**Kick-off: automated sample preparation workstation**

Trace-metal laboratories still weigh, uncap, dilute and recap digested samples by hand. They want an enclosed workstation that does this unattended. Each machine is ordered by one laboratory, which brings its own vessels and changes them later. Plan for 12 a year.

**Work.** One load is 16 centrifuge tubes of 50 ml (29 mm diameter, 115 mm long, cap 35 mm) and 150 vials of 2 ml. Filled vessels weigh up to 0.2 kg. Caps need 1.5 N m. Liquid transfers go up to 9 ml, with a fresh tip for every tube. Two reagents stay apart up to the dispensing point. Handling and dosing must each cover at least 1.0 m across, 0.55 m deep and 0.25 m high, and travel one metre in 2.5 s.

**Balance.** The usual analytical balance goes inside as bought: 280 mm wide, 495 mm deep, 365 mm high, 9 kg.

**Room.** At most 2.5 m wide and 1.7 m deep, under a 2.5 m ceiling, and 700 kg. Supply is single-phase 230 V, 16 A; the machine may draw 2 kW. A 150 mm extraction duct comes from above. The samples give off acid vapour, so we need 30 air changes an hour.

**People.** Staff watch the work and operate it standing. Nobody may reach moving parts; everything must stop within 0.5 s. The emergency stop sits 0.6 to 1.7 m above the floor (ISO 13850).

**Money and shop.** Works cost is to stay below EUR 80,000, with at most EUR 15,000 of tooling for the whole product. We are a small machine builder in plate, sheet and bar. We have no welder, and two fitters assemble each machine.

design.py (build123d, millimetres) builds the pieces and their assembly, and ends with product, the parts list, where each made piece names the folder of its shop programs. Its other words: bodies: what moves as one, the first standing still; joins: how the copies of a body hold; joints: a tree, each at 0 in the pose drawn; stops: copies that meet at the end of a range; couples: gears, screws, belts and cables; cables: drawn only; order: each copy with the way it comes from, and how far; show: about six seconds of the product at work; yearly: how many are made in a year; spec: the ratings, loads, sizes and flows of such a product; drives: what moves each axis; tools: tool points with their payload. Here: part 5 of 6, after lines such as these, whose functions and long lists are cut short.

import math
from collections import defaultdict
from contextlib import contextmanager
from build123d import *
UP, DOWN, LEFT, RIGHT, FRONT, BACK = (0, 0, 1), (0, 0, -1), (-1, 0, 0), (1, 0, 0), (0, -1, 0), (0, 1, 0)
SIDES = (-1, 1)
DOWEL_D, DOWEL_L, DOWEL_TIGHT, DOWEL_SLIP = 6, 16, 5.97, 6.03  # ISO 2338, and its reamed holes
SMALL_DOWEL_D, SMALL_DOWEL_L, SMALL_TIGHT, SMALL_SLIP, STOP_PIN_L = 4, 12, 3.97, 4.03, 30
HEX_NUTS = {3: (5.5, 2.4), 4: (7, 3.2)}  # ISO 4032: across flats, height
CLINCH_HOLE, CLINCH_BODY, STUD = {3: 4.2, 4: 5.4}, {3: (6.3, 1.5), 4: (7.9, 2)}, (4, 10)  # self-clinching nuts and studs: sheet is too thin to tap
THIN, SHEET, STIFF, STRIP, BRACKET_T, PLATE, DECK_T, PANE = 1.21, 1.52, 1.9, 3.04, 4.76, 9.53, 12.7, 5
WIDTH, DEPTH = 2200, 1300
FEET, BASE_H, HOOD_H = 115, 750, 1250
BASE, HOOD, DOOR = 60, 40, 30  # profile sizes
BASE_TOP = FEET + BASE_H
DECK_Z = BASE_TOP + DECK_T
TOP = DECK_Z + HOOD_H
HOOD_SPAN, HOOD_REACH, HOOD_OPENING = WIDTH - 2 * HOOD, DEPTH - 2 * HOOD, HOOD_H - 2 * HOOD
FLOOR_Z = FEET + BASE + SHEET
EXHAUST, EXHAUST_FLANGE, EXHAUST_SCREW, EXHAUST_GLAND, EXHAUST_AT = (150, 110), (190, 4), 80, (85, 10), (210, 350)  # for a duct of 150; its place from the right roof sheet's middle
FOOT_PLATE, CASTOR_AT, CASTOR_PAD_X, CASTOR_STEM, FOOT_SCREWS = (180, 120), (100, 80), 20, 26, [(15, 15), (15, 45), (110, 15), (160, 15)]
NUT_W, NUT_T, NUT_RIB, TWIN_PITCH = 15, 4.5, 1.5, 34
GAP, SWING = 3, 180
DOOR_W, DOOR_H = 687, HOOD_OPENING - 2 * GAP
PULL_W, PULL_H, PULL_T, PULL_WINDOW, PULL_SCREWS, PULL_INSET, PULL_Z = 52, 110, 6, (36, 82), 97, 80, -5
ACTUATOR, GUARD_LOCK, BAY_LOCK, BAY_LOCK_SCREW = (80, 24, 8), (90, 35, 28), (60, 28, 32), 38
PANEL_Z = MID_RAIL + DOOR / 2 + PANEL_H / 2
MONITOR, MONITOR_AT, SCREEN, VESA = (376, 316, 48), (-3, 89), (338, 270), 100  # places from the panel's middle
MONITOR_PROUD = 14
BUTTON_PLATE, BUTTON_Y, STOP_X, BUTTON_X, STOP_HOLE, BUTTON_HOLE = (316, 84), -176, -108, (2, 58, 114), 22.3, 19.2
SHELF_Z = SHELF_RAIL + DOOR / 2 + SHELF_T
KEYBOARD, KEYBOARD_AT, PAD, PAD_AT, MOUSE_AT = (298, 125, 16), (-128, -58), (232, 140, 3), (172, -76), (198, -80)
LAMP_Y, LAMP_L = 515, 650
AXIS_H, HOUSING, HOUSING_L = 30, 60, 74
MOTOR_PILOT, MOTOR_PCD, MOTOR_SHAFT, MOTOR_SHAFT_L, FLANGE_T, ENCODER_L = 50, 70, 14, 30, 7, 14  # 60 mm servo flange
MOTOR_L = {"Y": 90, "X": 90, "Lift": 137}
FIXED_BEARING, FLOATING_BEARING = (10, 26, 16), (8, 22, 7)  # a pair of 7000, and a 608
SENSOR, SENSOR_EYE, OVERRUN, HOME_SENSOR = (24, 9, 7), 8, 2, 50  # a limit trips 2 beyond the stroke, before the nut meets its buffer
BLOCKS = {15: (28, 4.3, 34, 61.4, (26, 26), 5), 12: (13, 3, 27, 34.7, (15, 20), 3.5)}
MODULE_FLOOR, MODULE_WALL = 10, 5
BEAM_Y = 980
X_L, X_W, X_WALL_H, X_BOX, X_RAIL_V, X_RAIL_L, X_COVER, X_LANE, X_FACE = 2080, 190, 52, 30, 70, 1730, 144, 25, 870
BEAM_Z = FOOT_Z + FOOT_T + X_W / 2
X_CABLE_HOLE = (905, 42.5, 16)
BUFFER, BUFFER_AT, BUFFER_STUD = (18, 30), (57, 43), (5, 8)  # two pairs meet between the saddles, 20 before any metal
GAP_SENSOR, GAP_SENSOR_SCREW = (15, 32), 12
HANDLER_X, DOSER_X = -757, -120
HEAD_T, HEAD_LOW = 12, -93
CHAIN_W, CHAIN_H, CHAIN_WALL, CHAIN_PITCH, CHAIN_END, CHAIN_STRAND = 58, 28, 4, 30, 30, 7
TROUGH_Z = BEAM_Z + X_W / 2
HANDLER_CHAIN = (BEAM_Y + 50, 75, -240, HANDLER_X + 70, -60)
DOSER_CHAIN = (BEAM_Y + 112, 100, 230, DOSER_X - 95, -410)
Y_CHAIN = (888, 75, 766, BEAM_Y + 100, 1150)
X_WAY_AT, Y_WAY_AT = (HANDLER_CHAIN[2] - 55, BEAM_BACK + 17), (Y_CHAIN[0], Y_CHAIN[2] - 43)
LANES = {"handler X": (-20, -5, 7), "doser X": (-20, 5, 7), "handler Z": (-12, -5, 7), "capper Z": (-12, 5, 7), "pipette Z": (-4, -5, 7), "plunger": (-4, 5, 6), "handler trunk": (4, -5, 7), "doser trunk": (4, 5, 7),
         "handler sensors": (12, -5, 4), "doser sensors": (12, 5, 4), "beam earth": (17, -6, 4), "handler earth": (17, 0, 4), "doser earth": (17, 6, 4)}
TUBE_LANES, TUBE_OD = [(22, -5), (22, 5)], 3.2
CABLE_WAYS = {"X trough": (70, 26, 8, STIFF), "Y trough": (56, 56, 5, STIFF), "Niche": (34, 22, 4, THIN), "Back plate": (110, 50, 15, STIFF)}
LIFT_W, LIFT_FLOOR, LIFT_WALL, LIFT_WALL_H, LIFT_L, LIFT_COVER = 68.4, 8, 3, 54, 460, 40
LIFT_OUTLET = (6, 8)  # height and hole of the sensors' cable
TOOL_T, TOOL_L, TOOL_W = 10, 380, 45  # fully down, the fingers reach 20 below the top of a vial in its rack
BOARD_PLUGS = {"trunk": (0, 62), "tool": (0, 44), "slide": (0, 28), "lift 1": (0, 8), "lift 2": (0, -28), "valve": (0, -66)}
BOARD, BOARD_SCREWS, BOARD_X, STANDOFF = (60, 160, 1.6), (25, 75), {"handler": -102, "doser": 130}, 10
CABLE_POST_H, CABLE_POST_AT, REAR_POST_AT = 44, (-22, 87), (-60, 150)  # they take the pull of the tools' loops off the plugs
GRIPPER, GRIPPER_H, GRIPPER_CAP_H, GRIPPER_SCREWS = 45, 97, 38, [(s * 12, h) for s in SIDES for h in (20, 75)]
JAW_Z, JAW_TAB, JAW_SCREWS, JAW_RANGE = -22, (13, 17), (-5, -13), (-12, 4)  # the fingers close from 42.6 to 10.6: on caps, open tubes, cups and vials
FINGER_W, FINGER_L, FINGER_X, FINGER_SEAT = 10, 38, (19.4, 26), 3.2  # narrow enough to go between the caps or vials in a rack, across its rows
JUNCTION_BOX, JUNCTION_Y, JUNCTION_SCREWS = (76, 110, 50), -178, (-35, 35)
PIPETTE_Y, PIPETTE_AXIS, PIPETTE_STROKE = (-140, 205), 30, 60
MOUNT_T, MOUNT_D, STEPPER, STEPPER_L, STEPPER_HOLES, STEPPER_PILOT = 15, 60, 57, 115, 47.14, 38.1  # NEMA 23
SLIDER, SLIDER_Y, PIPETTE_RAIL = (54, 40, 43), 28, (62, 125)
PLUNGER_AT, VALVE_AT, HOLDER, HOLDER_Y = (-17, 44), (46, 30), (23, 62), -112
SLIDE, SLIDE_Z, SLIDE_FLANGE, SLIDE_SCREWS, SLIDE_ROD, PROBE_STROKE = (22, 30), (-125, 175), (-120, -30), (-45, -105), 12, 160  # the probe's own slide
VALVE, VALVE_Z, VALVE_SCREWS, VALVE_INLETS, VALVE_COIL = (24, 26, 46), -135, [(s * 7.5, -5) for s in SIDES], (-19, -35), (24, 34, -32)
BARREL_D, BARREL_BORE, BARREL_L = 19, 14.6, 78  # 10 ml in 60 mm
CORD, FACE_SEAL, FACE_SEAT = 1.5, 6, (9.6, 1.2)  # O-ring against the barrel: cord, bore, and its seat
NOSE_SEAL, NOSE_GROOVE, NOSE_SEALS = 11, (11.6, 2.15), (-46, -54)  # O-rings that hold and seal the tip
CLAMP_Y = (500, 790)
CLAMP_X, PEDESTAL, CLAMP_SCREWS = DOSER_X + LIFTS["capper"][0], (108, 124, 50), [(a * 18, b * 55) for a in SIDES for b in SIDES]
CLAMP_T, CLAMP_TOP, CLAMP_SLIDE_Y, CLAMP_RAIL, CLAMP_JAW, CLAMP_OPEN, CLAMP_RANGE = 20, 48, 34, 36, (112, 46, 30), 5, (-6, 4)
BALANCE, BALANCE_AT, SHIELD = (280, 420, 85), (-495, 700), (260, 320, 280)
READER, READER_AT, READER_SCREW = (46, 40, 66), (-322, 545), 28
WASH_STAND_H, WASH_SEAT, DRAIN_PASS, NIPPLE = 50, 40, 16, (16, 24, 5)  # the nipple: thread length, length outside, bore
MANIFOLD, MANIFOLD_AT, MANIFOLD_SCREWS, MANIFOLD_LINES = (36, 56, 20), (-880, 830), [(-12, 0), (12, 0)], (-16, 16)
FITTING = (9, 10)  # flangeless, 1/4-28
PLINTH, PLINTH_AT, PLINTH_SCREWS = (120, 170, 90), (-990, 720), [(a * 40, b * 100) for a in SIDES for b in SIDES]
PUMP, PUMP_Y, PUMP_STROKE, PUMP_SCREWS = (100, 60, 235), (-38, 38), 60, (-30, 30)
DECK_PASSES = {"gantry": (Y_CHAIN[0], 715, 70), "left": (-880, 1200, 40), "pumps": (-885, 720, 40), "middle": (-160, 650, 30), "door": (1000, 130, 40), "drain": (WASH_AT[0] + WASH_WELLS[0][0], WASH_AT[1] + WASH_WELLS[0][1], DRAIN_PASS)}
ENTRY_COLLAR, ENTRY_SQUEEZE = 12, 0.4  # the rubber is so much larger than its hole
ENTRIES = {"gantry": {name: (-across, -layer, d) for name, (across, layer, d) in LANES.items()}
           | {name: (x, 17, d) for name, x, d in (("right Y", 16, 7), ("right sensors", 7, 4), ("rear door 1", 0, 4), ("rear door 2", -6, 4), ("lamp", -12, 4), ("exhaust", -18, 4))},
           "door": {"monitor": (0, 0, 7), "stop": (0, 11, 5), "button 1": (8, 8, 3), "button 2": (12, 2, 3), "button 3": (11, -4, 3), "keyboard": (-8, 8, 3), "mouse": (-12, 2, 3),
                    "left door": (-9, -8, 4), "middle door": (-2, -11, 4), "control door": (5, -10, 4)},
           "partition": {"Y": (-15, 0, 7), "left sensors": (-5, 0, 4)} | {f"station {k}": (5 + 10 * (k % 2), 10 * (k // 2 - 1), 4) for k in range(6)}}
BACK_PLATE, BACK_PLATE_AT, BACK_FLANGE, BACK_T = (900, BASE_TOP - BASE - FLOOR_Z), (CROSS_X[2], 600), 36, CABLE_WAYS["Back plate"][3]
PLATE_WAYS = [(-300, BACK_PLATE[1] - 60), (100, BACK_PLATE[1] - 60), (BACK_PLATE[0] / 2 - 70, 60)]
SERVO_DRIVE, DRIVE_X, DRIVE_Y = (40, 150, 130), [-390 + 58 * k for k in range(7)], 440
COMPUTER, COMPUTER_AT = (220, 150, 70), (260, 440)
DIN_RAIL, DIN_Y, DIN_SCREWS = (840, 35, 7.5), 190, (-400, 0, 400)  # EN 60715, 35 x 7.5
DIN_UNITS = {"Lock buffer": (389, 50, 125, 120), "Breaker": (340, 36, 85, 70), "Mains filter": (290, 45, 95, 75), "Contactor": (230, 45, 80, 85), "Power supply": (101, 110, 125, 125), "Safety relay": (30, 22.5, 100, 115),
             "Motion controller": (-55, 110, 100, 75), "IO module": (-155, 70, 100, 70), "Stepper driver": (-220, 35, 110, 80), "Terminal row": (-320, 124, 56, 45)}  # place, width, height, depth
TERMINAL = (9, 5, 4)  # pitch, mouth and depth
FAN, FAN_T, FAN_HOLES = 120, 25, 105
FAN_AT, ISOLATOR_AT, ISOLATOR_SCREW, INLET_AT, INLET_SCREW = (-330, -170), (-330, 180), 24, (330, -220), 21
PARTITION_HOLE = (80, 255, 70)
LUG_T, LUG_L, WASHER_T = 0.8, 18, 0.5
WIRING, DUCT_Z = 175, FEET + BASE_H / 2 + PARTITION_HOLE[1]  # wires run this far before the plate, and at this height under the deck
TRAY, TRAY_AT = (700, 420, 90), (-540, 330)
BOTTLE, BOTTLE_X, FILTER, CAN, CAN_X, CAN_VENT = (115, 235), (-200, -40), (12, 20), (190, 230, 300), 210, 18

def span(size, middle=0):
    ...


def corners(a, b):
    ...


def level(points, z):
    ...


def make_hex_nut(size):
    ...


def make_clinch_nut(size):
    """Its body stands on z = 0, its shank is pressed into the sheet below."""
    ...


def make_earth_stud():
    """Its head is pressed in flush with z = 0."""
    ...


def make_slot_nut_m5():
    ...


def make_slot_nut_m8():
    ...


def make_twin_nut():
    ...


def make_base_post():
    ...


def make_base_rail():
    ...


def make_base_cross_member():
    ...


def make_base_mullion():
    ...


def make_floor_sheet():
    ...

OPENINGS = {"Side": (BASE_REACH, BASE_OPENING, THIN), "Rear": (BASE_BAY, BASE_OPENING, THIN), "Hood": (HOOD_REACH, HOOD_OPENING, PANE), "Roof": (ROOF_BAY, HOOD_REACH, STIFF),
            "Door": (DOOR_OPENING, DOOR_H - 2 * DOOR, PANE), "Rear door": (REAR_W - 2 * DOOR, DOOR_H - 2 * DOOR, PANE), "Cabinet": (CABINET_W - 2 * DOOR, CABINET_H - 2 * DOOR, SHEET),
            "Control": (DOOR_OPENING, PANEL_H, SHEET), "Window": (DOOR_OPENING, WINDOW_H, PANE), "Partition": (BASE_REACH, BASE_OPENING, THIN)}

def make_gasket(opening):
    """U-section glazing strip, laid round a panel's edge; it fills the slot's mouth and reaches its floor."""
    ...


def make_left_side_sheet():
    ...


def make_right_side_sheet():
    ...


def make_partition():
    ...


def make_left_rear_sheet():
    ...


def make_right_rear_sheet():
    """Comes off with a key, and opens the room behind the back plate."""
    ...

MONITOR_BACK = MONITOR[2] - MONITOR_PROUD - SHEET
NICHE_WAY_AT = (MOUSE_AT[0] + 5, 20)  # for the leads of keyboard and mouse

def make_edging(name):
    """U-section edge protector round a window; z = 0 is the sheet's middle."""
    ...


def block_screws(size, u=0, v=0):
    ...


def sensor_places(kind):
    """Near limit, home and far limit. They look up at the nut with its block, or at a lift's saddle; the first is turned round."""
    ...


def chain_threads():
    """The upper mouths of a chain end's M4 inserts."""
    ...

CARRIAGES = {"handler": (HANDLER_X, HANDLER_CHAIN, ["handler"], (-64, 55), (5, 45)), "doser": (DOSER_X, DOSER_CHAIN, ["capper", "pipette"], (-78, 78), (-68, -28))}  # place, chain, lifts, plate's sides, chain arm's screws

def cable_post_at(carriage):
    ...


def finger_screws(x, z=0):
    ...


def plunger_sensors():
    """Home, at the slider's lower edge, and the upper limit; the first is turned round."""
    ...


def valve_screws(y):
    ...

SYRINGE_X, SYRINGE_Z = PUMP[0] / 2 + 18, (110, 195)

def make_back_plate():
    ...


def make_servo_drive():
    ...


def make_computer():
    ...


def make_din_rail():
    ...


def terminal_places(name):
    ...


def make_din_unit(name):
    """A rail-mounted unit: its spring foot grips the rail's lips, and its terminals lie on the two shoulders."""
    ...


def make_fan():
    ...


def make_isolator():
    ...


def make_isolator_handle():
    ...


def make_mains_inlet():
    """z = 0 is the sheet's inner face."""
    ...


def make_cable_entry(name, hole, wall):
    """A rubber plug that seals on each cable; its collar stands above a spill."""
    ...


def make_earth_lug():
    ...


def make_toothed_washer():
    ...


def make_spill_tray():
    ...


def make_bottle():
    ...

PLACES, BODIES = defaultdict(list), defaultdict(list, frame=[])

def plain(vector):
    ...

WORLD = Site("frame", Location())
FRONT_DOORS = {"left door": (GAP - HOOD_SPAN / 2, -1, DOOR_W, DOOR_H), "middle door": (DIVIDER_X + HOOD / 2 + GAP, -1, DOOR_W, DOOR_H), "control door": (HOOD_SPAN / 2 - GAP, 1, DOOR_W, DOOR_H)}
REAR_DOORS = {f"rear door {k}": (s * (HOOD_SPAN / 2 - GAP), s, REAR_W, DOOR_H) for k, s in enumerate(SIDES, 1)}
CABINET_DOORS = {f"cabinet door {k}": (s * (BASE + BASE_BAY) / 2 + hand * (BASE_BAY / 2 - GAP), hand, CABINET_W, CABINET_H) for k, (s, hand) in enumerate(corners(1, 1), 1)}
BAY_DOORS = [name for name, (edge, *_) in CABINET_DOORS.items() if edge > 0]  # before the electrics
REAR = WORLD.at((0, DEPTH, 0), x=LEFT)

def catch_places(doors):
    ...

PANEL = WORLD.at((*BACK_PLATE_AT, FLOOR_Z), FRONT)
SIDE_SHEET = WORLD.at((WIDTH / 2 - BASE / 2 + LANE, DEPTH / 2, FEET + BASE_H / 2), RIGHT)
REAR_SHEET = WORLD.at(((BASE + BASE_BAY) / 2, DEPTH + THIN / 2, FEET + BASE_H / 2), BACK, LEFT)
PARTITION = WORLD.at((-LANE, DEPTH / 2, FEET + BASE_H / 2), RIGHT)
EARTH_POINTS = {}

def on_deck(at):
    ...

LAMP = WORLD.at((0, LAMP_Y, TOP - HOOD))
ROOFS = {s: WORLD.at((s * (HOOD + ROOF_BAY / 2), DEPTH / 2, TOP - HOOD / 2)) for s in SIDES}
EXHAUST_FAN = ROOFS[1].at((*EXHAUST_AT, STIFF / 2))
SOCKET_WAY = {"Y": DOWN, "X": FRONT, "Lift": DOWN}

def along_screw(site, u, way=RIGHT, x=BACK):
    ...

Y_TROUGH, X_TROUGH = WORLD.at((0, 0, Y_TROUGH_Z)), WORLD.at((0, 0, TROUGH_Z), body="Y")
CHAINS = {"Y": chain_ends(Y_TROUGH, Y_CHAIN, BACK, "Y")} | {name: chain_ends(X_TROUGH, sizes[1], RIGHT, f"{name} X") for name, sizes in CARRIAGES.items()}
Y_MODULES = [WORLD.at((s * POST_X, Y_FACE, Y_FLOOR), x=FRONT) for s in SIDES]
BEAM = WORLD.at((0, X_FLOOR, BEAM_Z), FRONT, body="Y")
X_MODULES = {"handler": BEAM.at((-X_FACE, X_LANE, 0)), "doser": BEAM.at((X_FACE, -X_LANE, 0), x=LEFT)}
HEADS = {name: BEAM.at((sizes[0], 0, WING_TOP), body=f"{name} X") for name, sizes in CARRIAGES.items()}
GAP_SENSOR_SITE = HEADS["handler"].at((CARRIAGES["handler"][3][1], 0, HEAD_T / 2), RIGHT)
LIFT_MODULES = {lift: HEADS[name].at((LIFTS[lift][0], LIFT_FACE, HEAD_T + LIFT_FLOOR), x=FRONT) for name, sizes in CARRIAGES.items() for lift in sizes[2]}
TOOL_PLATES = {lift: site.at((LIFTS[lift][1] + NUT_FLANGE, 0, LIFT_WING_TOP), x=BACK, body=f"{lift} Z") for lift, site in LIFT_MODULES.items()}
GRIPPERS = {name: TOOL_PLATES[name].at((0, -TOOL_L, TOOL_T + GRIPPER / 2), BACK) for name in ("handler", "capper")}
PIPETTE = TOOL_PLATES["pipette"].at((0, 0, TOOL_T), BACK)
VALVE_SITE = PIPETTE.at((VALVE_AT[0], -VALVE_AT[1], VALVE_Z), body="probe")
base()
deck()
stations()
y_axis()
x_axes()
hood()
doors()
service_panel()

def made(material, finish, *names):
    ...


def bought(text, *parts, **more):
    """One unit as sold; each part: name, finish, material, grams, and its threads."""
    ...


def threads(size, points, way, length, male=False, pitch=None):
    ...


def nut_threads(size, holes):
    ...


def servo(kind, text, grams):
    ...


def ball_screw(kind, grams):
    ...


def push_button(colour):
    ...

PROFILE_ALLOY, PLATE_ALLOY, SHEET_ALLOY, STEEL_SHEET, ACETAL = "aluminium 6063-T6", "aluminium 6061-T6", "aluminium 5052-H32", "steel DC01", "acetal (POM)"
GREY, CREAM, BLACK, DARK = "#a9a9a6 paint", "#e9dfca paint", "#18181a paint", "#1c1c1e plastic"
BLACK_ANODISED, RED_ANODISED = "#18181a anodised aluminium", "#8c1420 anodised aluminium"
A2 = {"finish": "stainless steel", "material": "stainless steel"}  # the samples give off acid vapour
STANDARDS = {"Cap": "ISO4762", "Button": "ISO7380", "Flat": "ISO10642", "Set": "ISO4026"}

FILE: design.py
DIN_TEXTS = {"Lock buffer": ("capacitor buffer 24 V 2 A for 2 s, decoupled output, ready contact", 500), "Breaker": ("earth-leakage breaker, 2 poles, 230 V 16 A, 30 mA", 220), "Mains filter": ("mains filter 230 V 16 A", 450), "Contactor": ("contactor, 3 poles, 230 V 18 A, coil 24 V, mirror contact", 420),
             "Power supply": ("power supply 230 V to 24 V 30 A, fused", 1700), "Safety relay": ("safety relay 24 V, two channels, instant and delayed contacts", 240), "Motion controller": ("EtherCAT motion controller 24 V 12 W", 450),
             "IO module": ("EtherCAT module 24 V, 32 inputs, 16 outputs of 0.5 A, RS-485", 250), "Stepper driver": ("closed-loop stepper driver 24 V 3 A, EtherCAT, with home and limit inputs", 250),
             "Terminal row": ("three-level terminal blocks 4 mm2, with fuse and earth terminals", 350)}
GROMMETS = {"Lift grommet": (LIFT_OUTLET[1], LIFT_WALL), "Beam front grommet": (X_CABLE_HOLE[2], MODULE_FLOOR), "Beam rear grommet": (X_CABLE_HOLE[2], MODULE_WALL)}
GROMMETS |= {f"Deck grommet {d}": (d, DECK_T) for name, (_, _, d) in DECK_PASSES.items() if name not in ("drain", *ENTRIES)}
CABLE_ENTRIES = {f"{name.title()} cable entry": (name, *((DECK_PASSES[name][2], DECK_T) if name in DECK_PASSES else (PARTITION_HOLE[2], THIN))) for name in ENTRIES}

PIECES = {
    **made(PROFILE_ALLOY, "aluminium", "Base post", "Base rail", "Base cross member", "Base mullion", "Hood post", "Hood rail", "Hood cross member", "Hood divider", "Door stile", "Control stile",
           "Cabinet stile", "Door rail", "Rear door rail", "Cabinet rail", "Table leg", "Tip rack post", "Y base", "Beam", "Lift base"),
    **made(PLATE_ALLOY, "aluminium", "Deck", "Castor plate", "Gantry post", "Drive housing", "Bearing retainer", "End block", "Lift end block", "Nut block", "Y saddle", "X saddle", "Lift saddle", "Tip rack",
           "Left foot", "Right foot", "Upright", "Beam end plate", "Handler plate", "Doser plate", "Handler chain arm", "Doser chain arm", "Gripper plate", "Pipette plate", "Pipette mount",
           "Pipette slider", "Barrel holder", "Rack table", "Peg table", "Peg bar", "Clamp pedestal", "Clamp jaw", "Holder plate", "Holder disc", "Niche block", "Wash stand"),
    **made(PLATE_ALLOY, BLACK_ANODISED, "Y end cap", "Finger", "Peg"),
    **made(PLATE_ALLOY, RED_ANODISED, "Cup rack", "Vial rack"),
    **made(SHEET_ALLOY, "aluminium", "Y cover", "Lift cover", "Coupling lid", "Pipette cover", "Button plate", "Keyboard clip", "Roof sheet", "Exhaust roof sheet", "X trough", "Y trough"),
    **made(SHEET_ALLOY, BLACK_ANODISED, "X cover", "X motor cover", "Pump hood"),
    **made(STEEL_SHEET, GREY, "Left side sheet", "Right side sheet", "Left rear sheet", "Right rear sheet", "Partition", "Floor sheet", "Cabinet sheet", "Pump plinth"),
    **made(STEEL_SHEET, CREAM, "Control panel", "Niche", "Shelf", "Monitor bracket", "Monitor angle"),
    **made(STEEL_SHEET, "zinc steel", "Back plate"),
    **made("acrylic", "clear", "Side pane", "Door pane", "Rear door pane", "Window pane", "Wash block"),
    **made(ACETAL, "#e8e8e4 plastic", "Cap tray", "Weighing cup"),
    **made(ACETAL, "#6e7074 plastic", "Tube rack"),
    **made("rubber EPDM", "black rubber", "Finger lining", "Jaw lining"),
    **made("stainless steel 303", "stainless steel", "Tip adapter"),
    **made("FR4", "#14161c plastic", "Head board"),
    # The screws of drives, rails and carriages go in with thread-locker
    **{name: {"bought": f"{STANDARDS[name.split()[0]]} {name.split()[2]}", **A2} for name in PLACES if name.split()[0] in STANDARDS and name.split()[1] == "screw"},
    **{name: {"bought": f"ISO2338 {d}x{length}", **A2} for name, d, length in (("Dowel", DOWEL_D, DOWEL_L), ("Small dowel", SMALL_DOWEL_D, SMALL_DOWEL_L), ("Stop pin", DOWEL_D, STOP_PIN_L))},
    **{f"Nut M{size}": {"bought": f"ISO4032 M{size}", **A2} for size in HEX_NUTS},
    **{f"Clinch nut M{size}": {"bought": f"CLINCH M{size}"} for size in CLINCH_HOLE},
    "Castor nut": {"bought": "ISO7040 M12"},
    "Earth stud": {"bought": f"STUD M{STUD[0]}x{STUD[1]}"},
    **{name: {"bought": f"ORING {bore}x{CORD}", "material": "rubber FKM"} for name, bore in (("Face seal", FACE_SEAL), ("Nose seal", NOSE_SEAL))},
    **bought("diamond locating pin DIN 6321 C, head 6 g6 x 7, shank 4 n6 x 6", ("Diamond pin", "stainless steel", "stainless steel", 1.5)),
    **bought("slot nut 8, M5", ("Slot nut M5", "zinc steel", "steel", 9, nut_threads(5, [0]))),
    **bought("slot nut 8, M8, ribbed to pierce the anodising", ("Slot nut M8", "zinc steel", "steel", 11, nut_threads(8, [0]))),
    **bought("slot nut 8, twice M5", ("Twin nut", "zinc steel", "steel", 27, nut_threads(5, span(TWIN_PITCH)))),
    **{f"{name} gasket": {"bought": "glazing strip for slot 8, by the metre", "finish": "#9a9a9a plastic", "material": "rubber EPDM", "grams": round((wide + high) * 0.05)} for name, (wide, high, _) in OPENINGS.items()},
    **{f"{name} edging": {"bought": "edge protector for sheet, by the metre", "finish": "black rubber", "material": "rubber EPDM", "grams": round((wide + high) * 0.03)} for name, (wide, high, *_) in CABLE_WAYS.items()},
    **bought("cap for profile 40 x 40", ("Post cap", "#9a9a9a plastic", "TPE", 6)),
    **bought("die-cast corner bracket 38 x 28", ("Corner bracket", "aluminium", "aluminium", 30)),
    **bought("levelling castor, 500 kg, stem M12", ("Castor body", "#e4e0d4 paint", "aluminium", 750, threads(12, [(0, 0, FEET - PLATE)], UP, CASTOR_STEM, True)), ("Castor wheel", DARK, "PA6", 90),
             ("Castor pad", "black rubber", "steel", 150), ("Castor thumbwheel", "#d8581c plastic", "PA6", 20)),
    **bought("die-cast hinge 62 x 60, 180 degrees, with slotted holes", ("Hinge frame leaf", "chrome", "zinc", 70), ("Hinge door leaf", "chrome", "zinc", 55)),
    **bought("flush pull, bezel", ("Pull bezel", "chrome", "zinc", 60, threads(3, [(0, y, 0) for y in span(PULL_SCREWS)], UP, PULL_T - 0.8))),
    **bought("flush pull, cup", ("Pull cup", DARK, "ABS", 22)),
    **bought("RFID-coded safety switch with electromagnetic guard lock, 24 V 5 W, two channels, 500 N locked and 30 N unlocked", ("Door switch", DARK, "PBT-GF30", 280)),
    **bought("RFID-coded actuator with armature plate, for an electromagnetic lock", ("Door actuator", "zinc steel", "steel", 100)),
    **bought("electromagnetic cabinet lock 24 V 4 W, 500 N locked and 30 N unlocked", ("Bay lock", "zinc steel", "steel", 250)),
    **bought("magnetic catch, 40 N", ("Door catch", DARK, "PA6", 35)),
    **bought("strike plate of a magnetic catch", ("Strike", "zinc steel", "steel", 18)),
    **bought("17-inch touch monitor, 24 V 20 W", ("Monitor", DARK, "ABS", 2600, threads(4, level(corners(VESA / 2, VESA / 2), MONITOR_PROUD - MONITOR[2]), UP, 10)), ("Monitor screen", "#5d7396 plastic", "glass", 450)),
    **bought("guard for an emergency stop", ("Stop guard", "#e0901c plastic", "PA6", 35)),
    **bought("emergency stop 22 mm, two NC contacts, 24 V 2 A", ("Stop body", DARK, "PA6", 35, threads(22, [(0, 0, 0)], DOWN, 14, True, 1)), ("Stop head", "#c0181c plastic", "PC", 15)),
    **bought("panel nut M22 x 1", ("Nut M22", DARK, "PA6", 2, threads(22, [(0, 0, 0)], UP, 5, pitch=1))),
    **bought("panel nut M19 x 1", ("Nut M19", "chrome", "brass", 3, threads(19, [(0, 0, 0)], UP, 3, pitch=1))),
    **push_button("Green"), **push_button("Red"), **push_button("Amber"),
    **bought("compact USB keyboard", ("Keyboard", DARK, "ABS", 450)),
    **bought("mouse pad", ("Mouse pad", "#24487c plastic", "foam", 40)),
    **bought("USB mouse", ("Mouse", DARK, "ABS", 85)),
    **bought("LED bar lamp 24 V 12 W", ("Lamp", "#ffffff plastic", "PC", 430)),
    **servo("Y", "400 W, 1.27 N m", 1050), **servo("X", "400 W, 1.27 N m, high inertia", 1100), **servo("Lift", "200 W, 0.64 N m, with 24 V holding brake", 1220),
    **ball_screw("Y", 1100), **ball_screw("X", 1850), **ball_screw("Lift", 390),
    **bought("pair of angular-contact ball bearings 7000, back to back, sealed", ("Fixed bearing outer", "steel", "steel", 28), ("Fixed bearing inner", "steel", "steel", 12)),
    **bought("deep-groove ball bearing 608, shielded", ("Floating bearing outer", "steel", "steel", 7), ("Floating bearing inner", "steel", "steel", 5)),
    **bought("self-locking bearing nut M10 x 1", ("Lock nut", "blackened steel", "steel", 6, threads(FIXED_BEARING[0], [(0, 0, 0)], UP, 8, pitch=1))),
    **bought("clamp coupling 8 to 14, 5 N m", ("Coupling", "aluminium", "aluminium", 45)),
    **bought("urethane buffer ring", ("Bumper", "#c89030 plastic", "TPU", 2)),
    **bought("urethane buffer 18 x 30, stud M5", ("Carriage buffer", "#c89030 plastic", "TPU", 12, threads(BUFFER_STUD[0], [(0, 0, 0)], DOWN, BUFFER_STUD[1], True))),
    **bought("photo-sensor with background suppression, range 200, 24 V 25 mA, with lead", ("Gap sensor", DARK, "PBT-GF30", 12)),
    **bought("reflective photo-sensor 24 V 15 mA, with lead", ("Limit sensor", DARK, "PBT-GF30", 5)),
    **bought("profile rail 15 with its blocks", ("Y rail", "steel", "steel", 1130), ("X rail", "steel", "steel", 2500), ("Guide block 15", "steel", "steel", 180, threads(4, level(block_screws(15), BLOCKS[15][0]), DOWN, BLOCKS[15][5]))),
    **bought("miniature profile rail 12 with its blocks", ("Lift rail", "steel", "steel", 255), ("Pipette rail", "steel", "steel", 80),
             ("Guide block 12", "steel", "steel", 34, threads(3, level(block_screws(12), BLOCKS[12][0]), DOWN, BLOCKS[12][5]))),
    # The chains have 19 links of radius 75 on Y, 31 of radius 75 to the handler, and 38 of radius 100 to the dosing carriage
    **bought("end bracket of an energy chain, 50 x 20 inside, pitch 30, with strain-relief comb, sold with its links and separators", ("Chain end", DARK, "PA6", 40, threads(4, chain_threads(), DOWN, CHAIN_WALL))),
    **bought("hexagon standoff M3 x 10, male and female", ("Standoff", "brass", "brass", 2, threads(3, [(0, 0, STANDOFF)], DOWN, 6), threads(3, [(0, 0, 0)], DOWN, 6, True))),
    **bought("spacer M4 x 37 with a cable clip", ("Cable post", DARK, "PA6", 6, threads(4, [(0, 0, 0)], DOWN, 8, True))),
    **bought("rotary electric gripper, two geared servo motors 24 V 2 A with built-in drivers, endless wrist with slip ring, jaws on rack and pinion, stroke 32, 100 N a jaw",
             ("Gripper body", "aluminium", "aluminium", 420, threads(4, [(x, GRIPPER / 2, h) for x, h in GRIPPER_SCREWS], FRONT, 8)), ("Gripper motor", BLACK, "aluminium", 200), ("Gripper rotor", BLACK, "aluminium", 110),
             *[(f"Gripper jaw {letter}", "steel", "steel", 22, threads(3, finger_screws(FINGER_X[0], JAW_Z), LEFT, FINGER_X[0] - JAW_TAB[0])) for letter in "AB"]),
    **bought("junction box with cable glands", ("Junction box", "#d8d8d4 paint", "aluminium", 260, threads(4, [(0, y, 0) for y in JUNCTION_SCREWS], UP, 8))),
    **bought("closed-loop stepper NEMA 23, 24 V 2.8 A, with lead screw Tr8 x 2 and anti-backlash nut", ("Pipette motor", "#c4c4c0 paint", "steel", 1100), ("Pipette screw", "stainless steel", "stainless steel", 85),
             ("Pipette nut", "brass", "brass", 12)),
    **bought("gas-tight syringe 10 ml, steel-jacketed, PTFE piston", ("Pipette barrel", "stainless steel", "stainless steel", 55, threads(6, [(0, 0, -BARREL_L)], DOWN, 8, True)),
             ("Pipette plunger", "stainless steel", "stainless steel", 45, threads(4, [(0, 0, SLIDER_Y - SLIDER[1] / 2 - HOLDER_Y)], UP, 5.5, True))),
    **bought("long pipette tip 10 ml", ("Pipette tip", "#eeeeea plastic", "PP", 7)),
    **bought("electric slide, stepper and ball screw with built-in driver and holding brake, 24 V 0.5 A, stroke 160, RS-485", ("Probe slide case", "aluminium", "aluminium", 380),
             ("Probe slide rod", "aluminium", "aluminium", 90, threads(3, valve_screws(VALVE[1] / 2 - VALVE_AT[1]), BACK, 6))),
    **bought("PTFE diaphragm valve, 3 ways, 4 bar, 24 V 4 W, with flangeless fittings 1/4-28", ("Dosing valve", "#e8e8e4 plastic", "PTFE", 60, threads(6, [(0, 0, -VALVE[2])], UP, 8)),
             ("Dosing valve coil", "#b8a060 paint", "steel", 90)),
    **bought("PEEK dispensing probe, M6", ("Dosing probe", "#d8d0b8 plastic", "PEEK", 2, threads(6, [(0, 0, 0)], UP, 7, True))),
    **bought("PTFE manifold, two separate lines, each with a relief valve of 3 bar, flangeless fittings 1/4-28 for a tube of 3.2", ("Manifold", "#e8e8e4 plastic", "PTFE", 100)),
    **bought("hose nipple M8 for a hose of 6 x 10, with sealing washer", ("Hose nipple", "#e8e8e4 plastic", "PP", 2, threads(8, [(0, 0, 0)], UP, NIPPLE[0], True))),
    **bought("centrifuge tube 50 ml", ("Tube", "clear", "PP", 10), prop=True),
    **bought("screw cap of a centrifuge tube", ("Tube cap", "#2f86c8 plastic", "HDPE", 3), prop=True),
    **bought("electric parallel gripper, geared servo motor 24 V 1 A, jaws on rack and pinion, 100 N a jaw", ("Clamp body", "#303032 paint", "aluminium", 650),
             *[(f"Clamp slide {letter}", "aluminium", "aluminium", 130, threads(4, [(s * CLAMP_RAIL, CLAMP_SLIDE_Y, CLAMP_TOP) for s in SIDES], DOWN, 10)) for letter in "AB"]),
    **bought("analytical balance 220 g x 0.1 mg, 24 V 6 W, with automatic draught shield", ("Balance base", "#e6e6e2 paint", "aluminium", 6200), ("Balance display", "#8e9cc0 plastic", "glass", 60), ("Balance frame", "#e6e6e2 paint", "aluminium", 700),
             ("Balance glass", "clear", "glass", 1900), ("Balance pan", "stainless steel", "stainless steel", 150)),
    **bought("bar code reader 24 V 3 W", ("Code reader", DARK, "aluminium", 150)),
    **bought("waste bin 5 l", ("Waste bin", "#f0f0ec plastic", "PP", 300)),
    **bought("syringe pump 24 V 0.9 A, stepper and lead screw, 5 ml, three-port valve", ("Pump case", "#c4c4c0 paint", "aluminium", 1100, threads(4, [(x, 0, 0) for x in PUMP_SCREWS], UP, 8)),
             ("Pump syringe", "clear", "glass", 25), ("Pump arm", "stainless steel", "aluminium", 60)),
    **bought("AC servo drive 230 V 400 W, 2.8 A, 8.5 A peak, EtherCAT, safe torque off, dynamic brake, brake output, finger-safe plugs", ("Servo drive", "#303236 plastic", "PC", 800)),
    **bought("fanless industrial PC 24 V 40 W", ("Computer", BLACK, "aluminium", 2100)),
    **bought("mounting rail EN 60715, 35 x 7.5", ("Mounting rail", "zinc steel", "steel", 290)),
    **{name: {"bought": f"{text}, finger-safe (IP2X), with a spring clip for the rail", "finish": "#c8c8c4 plastic", "material": "PC", "grams": grams} for name, (text, grams) in DIN_TEXTS.items()},
    **bought("fan 120 x 25, 24 V 3 W, with rear guard", ("Fan", DARK, "PBT-GF30", 160, threads(4, level(corners(FAN_HOLES / 2, FAN_HOLES / 2), 0), DOWN, FAN_T))),
    **bought("acid-proof duct fan 150, 24 V 20 W, 150 m3/h, with flange", ("Exhaust fan", "#8a8c90 plastic", "PP", 650)),
    **bought("mains isolator switch 230 V 20 A, two poles", ("Isolator", DARK, "PA6", 130, threads(4, [(0, s * ISOLATOR_SCREW, 0) for s in SIDES], DOWN, 13))),
    **bought("lockable handle for an isolator", ("Isolator handle", "#c0181c plastic", "PA6", 40)),
    **bought("mains inlet IEC 60320 C20, 230 V 16 A", ("Mains inlet", DARK, "PA6", 25)),
    **{name: {"bought": f"rubber grommet for a hole of {hole} in a wall of {wall}", "finish": "black rubber", "material": "rubber EPDM", "grams": round(hole * (wall + 6) / 80 + 0.5)} for name, (hole, wall) in GROMMETS.items()},
    **{name: {"bought": f"sealed entry IP65 for {len(ENTRIES[key])} cables, for a hole of {hole} in a wall of {wall}", "finish": "black rubber", "material": "rubber EPDM", "grams": round(hole**2 * (wall + ENTRY_COLLAR) / 1200)}
       for name, (key, hole, wall) in CABLE_ENTRIES.items()},
    **bought("ring terminal M4 for an earth wire of 2.5 mm2", ("Earth lug", "brass", "copper", 1)),
    **bought("toothed lock washer DIN 6797, 4.3", ("Toothed washer", "stainless steel", "stainless steel", 0.2)),
    **bought("spill tray 700 x 420", ("Spill tray", "#e8e8e4 plastic", "PP", 1300)),
    **bought("reagent bottle 2 l", ("Bottle", "#f0f0ec plastic", "HDPE", 170)),
    **bought("sintered PTFE inlet filter for a tube of 3.2", ("Inlet filter", "#e8e8e4 plastic", "PTFE", 3)),
    **bought("waste canister 10 l", ("Waste can", "#f0f0ec plastic", "HDPE", 600)),
}


# ---------------------------------------------------------------- cables and tubes, with ties every 200 along their fixed runs

CABLES = []
POWER, SIGNAL, TUBING, EARTH = "black rubber", "#55585c plastic", "#f0f0e8 plastic", "green-yellow plastic"


def via(site, *points):
    return [(site.body, Vector(site.point(point))) for point in points]


def cable(d, finish, stops, radius=None):
    """Straight runs between the stops, with a bend of three and a half diameters at each."""
    legs = [b - a for (_, a), (_, b) in zip(stops, stops[1:])]
    wanted = [0, *[(radius or 3.5 * d) * math.tan(math.radians(a.get_angle(b)) / 2) for a, b in zip(legs, legs[1:])], 0]
    shares = [min(1, (leg.length - 0.5) / (a + b + 1e-9)) for leg, a, b in zip(legs, wanted, wanted[1:])]
    through = [[stops[0][0], plain(stops[0][1]), plain(legs[0].normalized())]]
    for k, (body, point) in enumerate(stops[1:-1]):
        back = wanted[k + 1] * min(shares[k:k + 2])
        through += [[body, plain(point + leg.normalized() * s * back), plain(leg.normalized())] for leg, s in ((legs[k], -1), (legs[k + 1], 1))[back < 0.5:]]
    CABLES.append({"d": d, "finish": finish, "through": through + [[stops[-1][0], plain(stops[-1][1]), plain(legs[-1].normalized())]]})


def in_chain(name, across, layer=0, start=0):
    """From the fixed end round the bend to the moving end; layer counts toward the bend's middle."""
    fixed, moving = CHAINS[name]
    _, radius, near, far, bend = Y_CHAIN if name == "Y" else CARRIAGES[name][1]
    r, middle = radius - layer, abs(bend - near)
    turn = [(middle + r * math.tan(math.pi / 8), across, layer), (middle + r, across, radius - r * math.tan(math.pi / 8))]
    return via(fixed, (start, across, layer), *turn) + via(moving, *[(x - middle + abs(bend - far), y, -z) for x, y, z in turn[::-1]], (start, across, -layer))


def din_terminal(name, side=1, shift=0, into=TERMINAL[2]):
    """Out of the upper or lower terminal that lies nearest to shift, to the wiring plane in front of the units."""
    x, wide, high, deep = DIN_UNITS[name]
    x += min([u - second for u in terminal_places(name) for second in (0, (wide + 1) * (name == "Contactor"))], key=lambda u: abs(u - shift))
    return via(PANEL, *[(x, DIN_Y + side * 0.39 * high, z) for z in (0.7 * deep - into, WIRING)])


def drive_plug(k, y):
    return via(PANEL, *[(DRIVE_X[k] - 6, DRIVE_Y + y, z) for z in (SERVO_DRIVE[2] + 10, WIRING)])


def computer_port(x):
    return via(PANEL, *[(COMPUTER_AT[0] + x, COMPUTER_AT[1] - COMPUTER[1] / 2 - y, z) for y, z in ((0, 30), (45, 30), (45, WIRING))])


def behind_plate(start, shift=0, way=0):
    """From a terminal up, and back through one of the plate's upper cable ways."""
    x = BACK_PLATE_AT[0] + PLATE_WAYS[way][0] + shift
    return start + via(WORLD, (x, BACK_PLATE_AT[1] - WIRING, DUCT_Z), (x, 660, DUCT_Z))


def up_through(name, dx=0, dy=0, rise=40):
    x, y, _ = DECK_PASSES[name]
    return via(WORLD, (x + dx, y + dy, DUCT_Z), (x + dx, y + dy, DECK_Z + rise))


def sealed(name, key, rise=60):
    """Up through the cable's own hole in an entry."""
    return up_through(name, *ENTRIES[name][key][:2], rise)


def onto_deck(name, key, way):
    """Out of an entry, and down beside its collar."""
    stops = sealed(name, key, 45)
    return stops + via(WORLD, *[stops[-1][1] + Vector(way) * run - Vector(UP) * drop for run, drop in ((60, 0), (100, 37))])


def partition(key):
    a, b, _ = ENTRIES["partition"][key]
    return via(PARTITION, *[(PARTITION_HOLE[0] + a, PARTITION_HOLE[1] + b, z) for z in (85, -85)])


def y_chain_run(below, across, layer):
    """From under the trough's window into the Y chain, through it, and up behind the beam."""
    chain, x = in_chain("Y", across, layer), Y_CHAIN[0] - across
    return below + shifted(below[-1], z=chain[0][1].Z) + chain + via(X_TROUGH, *[(x, Y_CHAIN[3] - 30 - layer, z - TROUGH_Z) for z in (chain[-1][1].Z, BEAM_Z - 50 - across)])


def to_beam(start, lane):
    return y_chain_run(start + sealed("gantry", lane)[:1], *LANES[lane][:2])


def to_head(stops, name, across):
    """On behind the beam, and through the carriage's chain."""
    (_, last), entry = stops[-1], Vector(CHAINS[name][0].point((-60 if name == "handler" else -420, across, 0)))
    y = X_WAY_AT[1] + across / 2 if name == "handler" else entry.Y
    return stops + via(WORLD.on("Y"), (entry.X, y, last.Z), (entry.X, y, entry.Z)) + in_chain(name, across)


def lug(name, out=30):
    return via(EARTH_POINTS[name], *[(LUG_L + x, 0, WASHER_T + 2.8) for x in (out, 0)])


def board_plug(name, plug, out=35):
    """Into a socket of the head board, from the front."""
    x, y = BOARD_PLUGS[plug]
    return via(HEADS[name], *[(BOARD_X[name] + x, y, HEAD_T + STANDOFF + BOARD[2] + z) for z in (7 + out, 7)])


def servo_socket(site, kind, out=30):
    flange = along_screw(site, -HOUSING_L, RIGHT, SOCKET_WAY[kind])
    return via(flange, *[(HOUSING / 2 + 12 + x, 0, ENCODER_L + 15 - MOTOR_L[kind]) for x in (out, 0)])


def shifted(stop, **to):
    """A stop on the same body, with some coordinates changed."""
    return [(stop[0], Vector(*[to.get(axis, value) for axis, value in zip("xyz", stop[1])]))]


def sensor_leads(site, kind):
    places = sensor_places(kind)
    for (near, v), (far, _) in zip(places, places[1:]):
        cable(3, SIGNAL, via(site, (near + SENSOR[0] / 2, v, 4), (far - SENSOR[0] / 2, v, 4)))


def arch(stops, high, end):
    """A standing loop to a tool, with slack for the lift's stroke."""
    return stops + shifted(stops[-1], z=high) + shifted(end[0], z=high) + end


def past_post(name, plug, shift):
    """From a socket of the head board up through the cable post's clip."""
    (x, y), w = cable_post_at(name), HEAD_T + CABLE_POST_H + shift
    return board_plug(name, plug, w - HEAD_T - STANDOFF - BOARD[2] - 7)[::-1] + via(HEADS[name], (x, BOARD_PLUGS[plug][1] + 28, w), (x, y + 40, w))


def motor_lead(k):
    return behind_plate(drive_plug(k, 50), 12 * k - 45)

def gantry_cables():
    for name, chain in (("Y", Y_CHAIN), ("handler", HANDLER_CHAIN), ("doser", DOSER_CHAIN)):
        for s in SIDES:
            for layer in range(CHAIN_STRAND - CHAIN_H, CHAIN_H, 2 * CHAIN_STRAND):  # the side bands of the chain's links
                cable(CHAIN_STRAND, DARK, in_chain(name, s * (CHAIN_W - CHAIN_WALL) / 2, layer / 2, CHAIN_END + CHAIN_PITCH), chain[1] - layer / 2)
    u = sensor_places("Y")[0][0] - SENSOR_EYE
    motors = [motor_lead(0) + partition("Y") + up_through("left", 0, 8, 120), motor_lead(6) + onto_deck("gantry", "right Y", BACK)]
    leads = [behind_plate(din_terminal("IO module"), 45) + partition("left sensors") + up_through("left", 0, -8, 120), behind_plate(din_terminal("IO module", 1, 18), 45, 1) + onto_deck("gantry", "right sensors", BACK)]
    for site, s, motor, lead in zip(Y_MODULES, SIDES, motors, leads):
        for d, finish, stops, end in ((7, POWER, motor, servo_socket(site, "Y", 0)[1:]), (4, SIGNAL, lead, via(site, (-102, -s * 38, 4), (u, -s * 38, 4), (u, -s * SENSOR[1] / 2, 4)))):
            cable(d, finish, stops + shifted(stops[-1], y=end[0][1].Y) * (s > 0) + shifted(end[0], z=stops[-1][1].Z) + end)
        sensor_leads(site, "Y")
    for k, (name, site), s in zip((1, 2), X_MODULES.items(), SIDES):
        hole = via(BEAM, *[(s * X_CABLE_HOLE[0], s * X_CABLE_HOLE[1] - 2.5 * s, w) for w in (-MODULE_FLOOR - X_BOX - 30, AXIS_H)])
        cable(7, POWER, to_beam(motor_lead(k), f"{name} X") + hole + servo_socket(site, "X", X_CABLE_HOLE[1] + X_LANE - 2.5 - HOUSING / 2 - 12))
        hole = via(BEAM, *[(s * X_CABLE_HOLE[0], s * (X_CABLE_HOLE[1] + 4), w) for w in (-MODULE_FLOOR - X_BOX - 30, 16)])
        u = sensor_places("X")[0][0]
        cable(4, SIGNAL, to_beam(behind_plate(din_terminal("IO module", 1, 9 * s), 20 + 5 * k, 1), f"{name} sensors") + hole + via(site, (u, -60, 4), (u, -SENSOR[1] / 2, 4)))
        sensor_leads(site, "X")
    for k, (lift, name, across) in enumerate((("handler", "handler", 8), ("capper", "doser", 20), ("pipette", "doser", 12)), 3):
        stops, socket = to_head(to_beam(motor_lead(k), f"{lift} Z"), name, across), servo_socket(LIFT_MODULES[lift], "Lift")
        cable(7, POWER, stops + shifted(stops[-1], x=socket[0][1].X) + shifted(stops[-1], x=socket[0][1].X, z=socket[0][1].Z) + socket[1:])
        plug = board_plug(name, "lift 2" if lift == "pipette" else "lift 1", 20)
        (u, v), w = sensor_places("Lift")[0], LIFT_OUTLET[0] - 0.5
        inside = via(LIFT_MODULES[lift], (u, v + SENSOR[1] / 2, w), (u, 43.5, w), (-70, 43.5, w), (-70, 43.5, -40))
        sensor_leads(LIFT_MODULES[lift], "Lift")
        cable(3, SIGNAL, inside + shifted(inside[-1], x=plug[0][1].X + 22) + shifted(plug[0], x=plug[0][1].X + 22, z=inside[-1][1].Z) + shifted(plug[0], x=plug[0][1].X + 22, z=plug[0][1].Z + 40) + plug)
    earth = lambda k, name: to_beam(behind_plate(din_terminal("Terminal row", 1, -36 - 9 * k), 5 * k, 1), f"{name} earth")
    cable(4, EARTH, earth(2, "beam") + lug("Beam"))
    for k, (name, trunk, wire) in enumerate((("handler", -8, 18), ("doser", 4, -10))):
        stops, plug = to_head(to_beam(behind_plate(din_terminal("Terminal row", 1, 9 * k - 9), 10 * k - 40, 1), f"{name} trunk"), name, trunk), board_plug(name, "trunk")
        cable(7, SIGNAL, stops + shifted(stops[-1], x=plug[0][1].X) + shifted(plug[0], z=stops[-1][1].Z) + plug)
        stops, end = to_head(earth(k, name), name, wire), lug(name)
        cable(4, EARTH, stops + shifted(stops[-1], x=end[0][1].X) + shifted(end[0], z=stops[-1][1].Z) + end)


def tool_cables():
    box = via(TOOL_PLATES["handler"], (-25, JUNCTION_Y + JUNCTION_BOX[1] / 2, TOOL_T + 25))
    gripper_socket = lambda name: via(GRIPPERS[name], *[(-GRIPPER / 2 - x, 0, GRIPPER_H + GRIPPER_CAP_H / 2) for x in (40, 10)])
    cable(6, POWER, arch(past_post("handler", "tool", 0), BEAM_Z + 300, box), 45)
    cable(5, POWER, via(TOOL_PLATES["handler"], *[(-x, JUNCTION_Y - 30, TOOL_T + GRIPPER / 2) for x in (JUNCTION_BOX[0] / 2, GRIPPER / 2 + 40)]) + gripper_socket("handler"))
    plug, x, y = board_plug("handler", "lift 2", 30), BOARD_X["handler"] + 28, 110
    lead = via(GAP_SENSOR_SITE, *[(u, v, GAP_SENSOR[0] / 2) for u, v in ((GAP_SENSOR[1] / 2, 0), (y, 0), (y, -24))]) + via(HEADS["handler"], (x, y, HEAD_T / 2 - 24))
    cable(3, SIGNAL, lead + shifted(lead[-1], y=plug[0][1].Y) + shifted(plug[0], x=lead[-1][1].X) + plug)
    socket, (x, _), y = gripper_socket("capper"), cable_post_at("doser"), REAR_POST_AT[1]
    behind = via(HEADS["doser"], (x, y, HEAD_T + CABLE_POST_H - 3.5), (x, y, -CABLE_POST_H), *[(socket[0][1].X - DOSER_X, y, w) for w in (-CABLE_POST_H, 40)])
    cable(6, POWER, arch(past_post("doser", "tool", -3.5)[:-1] + behind, BEAM_Z + 330, socket), 30)
    cable(4, POWER, arch(past_post("doser", "slide", 1.5), BEAM_Z + 470, via(PIPETTE, (VALVE_AT[0], -VALVE_AT[1], SLIDE_Z[1] + 8))), 25)
    middle = -(VALVE[0] + VALVE_COIL[1]) / 2
    coil = via(VALVE_SITE, *[(x, -y, VALVE_COIL[2]) for x, y in ((36, 55), (middle, 55), (middle, VALVE_COIL[0] / 2))])
    cable(3, POWER, arch(past_post("doser", "valve", 5.2), BEAM_Z + 330, coil), 15)
    stops = to_head(to_beam(behind_plate(din_terminal("Stepper driver"), -10, 1), "plunger"), "doser", -4)
    height = PIPETTE_Y[1] + STEPPER_L - 20
    socket = via(PIPETTE, *[(STEPPER / 2 + x, -PIPETTE_AXIS, height) for x in (50, 8)])
    cable(6, POWER, stops + shifted(stops[-1], x=socket[0][1].X) + shifted(stops[-1], x=socket[0][1].X, y=BEAM_Y - 40, z=TOP - 90) + shifted(socket[0], z=TOP - 90) + socket, 35)
    (x, home), (_, limit) = plunger_sensors()
    cable(3, SIGNAL, via(PIPETTE, (x, -4, home + SENSOR[0] / 2), (x, -4, limit - SENSOR[0] / 2)))
    cable(3, SIGNAL, via(PIPETTE, (x + SENSOR[1] / 2, -4, home), (42, -4, home), (42, -4, height - 70), *[(STEPPER / 2 + 4, -PIPETTE_AXIS, height - z) for z in (35, 11)]))


def tubes():
    pumps, manifold, (wide, deep, high) = [on_deck(PLINTH_AT).at((0, y, PLINTH[2])) for y in PUMP_Y], on_deck(MANIFOLD_AT), MANIFOLD
    port = lambda k, y: via(pumps[k], *[(x, y, SYRINGE_Z[1] + 18) for x in (SYRINGE_X + 18, DECK_PASSES["pumps"][0] - PLINTH_AT[0] + 8)])
    for k, (s, x, y, (across, layer), z) in enumerate(zip(SIDES, BOTTLE_X, MANIFOLD_LINES, TUBE_LANES, VALVE_INLETS)):
        bottle = via(WORLD, *[(TRAY_AT[0] + x, TRAY_AT[1], level_z) for level_z in (FLOOR_Z + 5 + FILTER[1], DUCT_Z)])
        cable(TUBE_OD, TUBING, bottle + up_through("pumps", 8, 6 * s) + port(k, 9 * s)[::-1])
        cable(TUBE_OD, TUBING, port(k, -9 * s) + via(manifold, (0, y, 100), (0, y, high + FITTING[1])))
        along_deck = via(manifold, *[(u, v, high / 2) for u, v in ((wide / 2 + FITTING[1], y), (50 - 3 * s, y), (50 - 3 * s, 130 + 3 * s))])
        beside, under, rise = Y_CHAIN[0] - 52 + 3 * s, Y_WAY_AT[1] + 18 - layer, DECK_Z + 120 - layer  # it stays above the deck, and rises beside the sealed entry
        along_deck += shifted(along_deck[-1], x=beside) + shifted(along_deck[-1], x=beside, y=under) + via(WORLD, (beside, under, rise), (Y_CHAIN[0] - across, under, rise))
        stops = to_head(y_chain_run(along_deck, across, layer), "doser", -16 - 5 * k)
        inlet = via(VALVE_SITE, *[(u, -v, z) for u, v in ((26 + 3 * s, 42), (0, 42), (0, VALVE[1] / 2 + FITTING[1]))])
        cable(TUBE_OD, TUBING, arch(stops + shifted(stops[-1], x=inlet[0][1].X), BEAM_Z + 470, inlet), 12)
    into_can = lambda x, end: via(WORLD, *[(TRAY_AT[0] + CAN_X + x, TRAY_AT[1] + 60, FLOOR_Z + z) for z in (480, end)])
    cable(TUBE_OD, TUBING, via(manifold, (0, -deep / 2 - FITTING[1], high / 2)) + up_through("pumps", MANIFOLD_AT[0] - DECK_PASSES["pumps"][0], 10, high / 2)[::-1] + into_can(CAN_VENT, CAN[2] + 2))
    cable(10, TUBING, up_through("drain", rise=WASH_STAND_H - NIPPLE[1])[::-1] + into_can(0, 250))


def cell_cables():
    side, rear = SIDE_SHEET, REAR_SHEET
    low_way = via(PANEL, *[(*PLATE_WAYS[2], z) for z in (-80, WIRING)])
    isolator = lambda y: via(side, *[(ISOLATOR_AT[0], ISOLATOR_AT[1] + y, -z) for z in (130, 60 + THIN / 2)])
    cable(9, POWER, via(rear, (*INLET_AT, -30), (*INLET_AT, -150)) + low_way + isolator(-15))
    cable(9, POWER, isolator(15)[::-1] + din_terminal("Breaker", into=0)[::-1])
    cable(4, EARTH, via(rear, *[(INLET_AT[0], INLET_AT[1] + 8, -z) for z in (30, 120)]) + low_way + din_terminal("Terminal row", -1, 50)[::-1])
    plate_lug, deck_lug, side_lug, rear_lug = map(lug, ("Back plate", "Deck", "Right side sheet", "Right rear sheet"))
    cable(4, EARTH, din_terminal("Terminal row", -1, 40) + shifted(plate_lug[0], y=BACK_PLATE_AT[1] - WIRING) + plate_lug)
    cable(4, EARTH, din_terminal("Terminal row", 1, 40) + shifted(deck_lug[0], z=DUCT_Z) + deck_lug)
    cable(4, EARTH, din_terminal("Terminal row", -1, 58) + shifted(side_lug[0], x=WIDTH / 2 - 100) + side_lug)
    cable(4, EARTH, din_terminal("Terminal row", -1, 54) + low_way[::-1] + shifted(rear_lug[0], y=DEPTH - 100) + rear_lug)
    catches = dict(zip(CABINET_DOORS, catch_places(CABINET_DOORS)))
    for k, name in enumerate(BAY_DOORS):
        start, end = din_terminal("Terminal row", -1, -45 - 9 * k), lug(name, 220)
        bow = shifted(("frame", end[0][1]), y=160, z=end[1][1].Z) + shifted(("frame", end[0][1]), y=160)  # slack for the door's whole swing
        cable(4, EARTH, start + bow + end, 40)
        lock = via(WORLD, *[(catches[name], DOOR + ACTUATOR[2] + BAY_LOCK[1] + y, BASE_TOP - BASE - BAY_LOCK[2] / 2) for y in (60, 0)])
        cable(3, POWER, din_terminal("Terminal row", 1, -18 - 9 * k) + shifted(lock[0], y=BACK_PLATE_AT[1] - WIRING - 20) + lock)
    for source, side_a, load, side_b, shifts, d in (("Breaker", -1, "Mains filter", -1, (0, 0), 6), ("Mains filter", 1, "Contactor", 1, (0, 0), 6), ("Mains filter", 1, "Power supply", 1, (-12, 0), 5),
                                                    ("Contactor", -1, "Contactor", -1, (0, -46), 6), ("Power supply", -1, "Terminal row", -1, (0, 30), 5), ("Safety relay", -1, "Contactor", -1, (0, -58), 4),
                                                    ("Terminal row", -1, "Lock buffer", -1, (20, -9), 4), ("Lock buffer", 1, "Safety relay", -1, (-9, -5), 4), ("Lock buffer", 1, "IO module", 1, (9, 27), 4), ("Terminal row", -1, "Motion controller", -1, (10, 0), 4), ("Terminal row", -1, "IO module", -1, (0, 0), 4),
                                                    ("Terminal row", -1, "Stepper driver", -1, (-10, 0), 4), ("Motion controller", 1, "IO module", 1, (-40, 22), 5),
                                                    ("Terminal row", 1, "Contactor", 1, (58, 14), 4), ("Contactor", 1, "Terminal row", 1, (-60, 30), 4),
                                                    ("IO module", 1, "Stepper driver", 1, (-27, -9), 5), ("Terminal row", -1, "IO module", -1, (-18, -27), 9), ("Safety relay", -1, "IO module", -1, (5, 27), 4)):
        cable(d, POWER, din_terminal(source, side_a, shifts[0]) + din_terminal(load, side_b, shifts[1])[::-1])
    cable(5, SIGNAL, computer_port(-80) + din_terminal("Motion controller", 1, 30)[::-1])
    cable(4, POWER, computer_port(-60) + din_terminal("Terminal row", 1, 50)[::-1])
    cable(5, SIGNAL, din_terminal("Motion controller", 1, 10) + drive_plug(-1, 15)[::-1])
    cable(4, SIGNAL, din_terminal("Safety relay") + drive_plug(-1, -5)[::-1])
    cable(6, POWER, din_terminal("Contactor", 1, -46) + drive_plug(-1, -45)[::-1])
    for k in range(len(DRIVE_X) - 1):
        for d, finish, y in ((5, SIGNAL, 5), (6, POWER, -45)):
            cable(d, finish, drive_plug(k + 1, y + 8) + drive_plug(k, y - 8)[::-1])
    for site, way in ((side, []), (rear, low_way)):
        cable(3, POWER, via(site, *[(FAN_AT[0], FAN_AT[1] + FAN / 2 - 2, -z) for z in (FAN_T + THIN / 2, 110)]) + way + din_terminal("Terminal row", -1, -30)[::-1])
    door_site = WORLD.at((HOOD_SPAN / 2 - GAP - DOOR_W / 2, DOOR / 2, DECK_Z + HOOD + GAP + PANEL_Z), FRONT, body="control door")
    anchor = lambda shift: via(door_site, (280 + shift, -250, -80), (280 + shift, -330, -80))
    hinge_side = lambda shift: anchor(shift) + via(WORLD, (DECK_PASSES["door"][0] - 130 + shift, DECK_PASSES["door"][1], DECK_Z + 260))  # slack for the door's whole swing
    monitor = via(door_site, *[(MONITOR_AT[0] + 110, MONITOR_AT[1] - 100, -z) for z in (MONITOR_BACK + SHEET / 2, 90)])
    cable(7, POWER, computer_port(60) + sealed("door", "monitor") + hinge_side(0)[::-1] + monitor[::-1])
    cable(5, SIGNAL, din_terminal("Safety relay", 1, 5) + sealed("door", "stop") + hinge_side(8)[::-1] + via(door_site, (STOP_X, BUTTON_Y, -90), (STOP_X, BUTTON_Y, -42)))
    for k, x in enumerate(BUTTON_X, 1):
        cable(3, SIGNAL, din_terminal("IO module", 1, -20) + sealed("door", f"button {k}") + hinge_side(16)[::-1] + via(door_site, (x, BUTTON_Y + 6, -80), (x, BUTTON_Y + 6, -31)))
    shelf = SHELF_Z - PANEL_Z
    for name, x, out in (("keyboard", KEYBOARD_AT[0] + KEYBOARD[0] / 2, 25), ("mouse", MOUSE_AT[0] + 52, -MOUSE_AT[1] + DOOR / 2)):
        lead = via(door_site, (NICHE_WAY_AT[0], -250, -80), (NICHE_WAY_AT[0], shelf + 16, -80), (NICHE_WAY_AT[0], shelf + 16, -20), (x + 25, shelf + 9, 0), (x + 25, shelf + 9, out), (x, shelf + 9, out))
        cable(3, POWER, computer_port(80) + sealed("door", name) + hinge_side(-8)[::-1] + lead)
    back = DOOR + ACTUATOR[2] + GUARD_LOCK[1]
    for side_site, row in ((WORLD, FRONT_DOORS), (REAR, REAR_DOORS)):
        for name, x in zip(row, catch_places(row)):
            switch = via(side_site, (x, back + 47, DECK_Z + 8), *[(x, back + y, DECK_Z + HOOD + GAP + DOOR / 2) for y in (32, 0)])
            if row is FRONT_DOORS:
                start = din_terminal("Safety relay", 1, -5) + onto_deck("door", name, LEFT)
            else:
                start = behind_plate(din_terminal("Safety relay", 1, -5), 45, 1) + onto_deck("gantry", name, BACK)
                start += shifted(start[-1], y=switch[0][1].Y)
            cable(4, SIGNAL, start + switch)
    lamp = via(LAMP, (WIDTH / 2 - 55, DEPTH - LAMP_Y - 55, -12), (0, DEPTH - LAMP_Y - 55, -12), (0, LAMP_L / 2, -12))
    gland = via(EXHAUST_FAN, *[(EXHAUST_GLAND[0], 0, -z) for z in (45, 12)])
    for k, (name, end) in enumerate((("lamp", lamp), ("exhaust", shifted(gland[0], x=WIDTH / 2 - 55, y=DEPTH - 62) + shifted(gland[0], y=DEPTH - 62) + gland))):
        start = behind_plate(din_terminal("Terminal row", 1, 18 + 9 * k), 38 - 5 * k, 1) + onto_deck("gantry", name, BACK)
        cable(4, SIGNAL, start + shifted(start[-1], y=end[0][1].Y) + shifted(end[0], z=DECK_Z + 8) + end)
    station = lambda k: behind_plate(din_terminal("Terminal row", 1, -20 - 6 * k), 30 + 4 * k) + partition(f"station {k}")
    ends = [via(on_deck((CLAMP_X, y)), *[(-PEDESTAL[0] / 2 - x, 0, z) for x, z in ((28, 12), (28, PEDESTAL[2] + 10), (-2, PEDESTAL[2] + 10))]) for y in CLAMP_Y]
    ends += [via(on_deck(READER_AT), (0, 70, 25), (0, READER[1] / 2, 25)), via(on_deck(BALANCE_AT), (BALANCE[0] / 2 + 40, 150, 25), (BALANCE[0] / 2, 150, 25))]
    for k, end in enumerate(ends):
        start = station(k) + up_through("middle", 6 * (k % 2) - 3, 6 * (k // 2) - 3, end[0][1].Z - DECK_Z)
        cable(4, SIGNAL, start + shifted(start[-1], x=end[0][1].X) + end)
    for k, y in enumerate(PUMP_Y):
        cable(4, SIGNAL, station(4 + k) + up_through("pumps", -6, 6 * SIDES[k], PLINTH[2] + 10) + via(on_deck(PLINTH_AT), (PUMP[0] / 2 + 25, y, PLINTH[2] + 10), (PUMP[0] / 2, y, PLINTH[2] + 10)))


gantry_cables()
tool_cables()
tubes()
cell_cables()


def copies(name, piece):
    return [place * piece for place in PLACES[name]]


if __name__ == "__main__":
    assembly = Compound(children=[
        *copies("Base rail", make_base_rail()),  # Base rail
        *copies("Slot nut M8", make_slot_nut_m8()),  # Slot nut M8
        *copies("Base cross member", make_base_cross_member()),  # Base cross member
        *copies("Slot nut M5", make_slot_nut_m5()),  # Slot nut M5
        *copies("Base mullion", make_base_mullion()),  # Base mullion
        *copies("Twin nut", make_twin_nut()),  # Twin nut
        *copies("Base post", make_base_post()),  # Base post
        *copies("Floor sheet", make_floor_sheet()),  # Floor sheet
        *copies("Clinch nut M4", make_clinch_nut(4)),  # Clinch nut M4
        *copies("Left side sheet", make_left_side_sheet()),  # Left side sheet
        *copies("Side gasket", make_gasket("Side")),  # Side gasket
        *copies("Left rear sheet", make_left_rear_sheet()),  # Left rear sheet
        *copies("Rear gasket", make_gasket("Rear")),  # Rear gasket
        *copies("Right side sheet", make_right_side_sheet()),  # Right side sheet
        *copies("Fan", make_fan()),  # Fan
        *copies("Isolator", make_isolator()),  # Isolator
        *copies("Isolator handle", make_isolator_handle()),  # Isolator handle
        *copies("Earth stud", make_earth_stud()),  # Earth stud
        *copies("Toothed washer", make_toothed_washer()),  # Toothed washer
        *copies("Earth lug", make_earth_lug()),  # Earth lug
        *copies("Nut M4", make_hex_nut(4)),  # Nut M4
        *copies("Right rear sheet", make_right_rear_sheet()),  # Right rear sheet
        *copies("Mains inlet", make_mains_inlet()),  # Mains inlet
        *copies("Nut M3", make_hex_nut(3)),  # Nut M3
        *copies("Partition", make_partition()),  # Partition
        *copies("Partition gasket", make_gasket("Partition")),  # Partition gasket
        *copies("Partition cable entry", make_cable_entry(*CABLE_ENTRIES["Partition cable entry"])),  # Partition cable entry
        *copies("Back plate", make_back_plate()),  # Back plate
        *copies("Back plate edging", make_edging("Back plate")),  # Back plate edging
        *copies("Mounting rail", make_din_rail()),  # Mounting rail
        *copies("Terminal row", make_din_unit("Terminal row")),  # Terminal row
        *copies("Stepper driver", make_din_unit("Stepper driver")),  # Stepper driver
        *copies("IO module", make_din_unit("IO module")),  # IO module
        *copies("Motion controller", make_din_unit("Motion controller")),  # Motion controller
        *copies("Safety relay", make_din_unit("Safety relay")),  # Safety relay
        *copies("Power supply", make_din_unit("Power supply")),  # Power supply
        *copies("Contactor", make_din_unit("Contactor")),  # Contactor
        *copies("Mains filter", make_din_unit("Mains filter")),  # Mains filter
        *copies("Breaker", make_din_unit("Breaker")),  # Breaker
        *copies("Lock buffer", make_din_unit("Lock buffer")),  # Lock buffer
        *copies("Servo drive", make_servo_drive()),  # Servo drive
        *copies("Computer", make_computer()),  # Computer
        *copies("Spill tray", make_spill_tray()),  # Spill tray
        *copies("Bottle", make_bottle()),  # Bottle
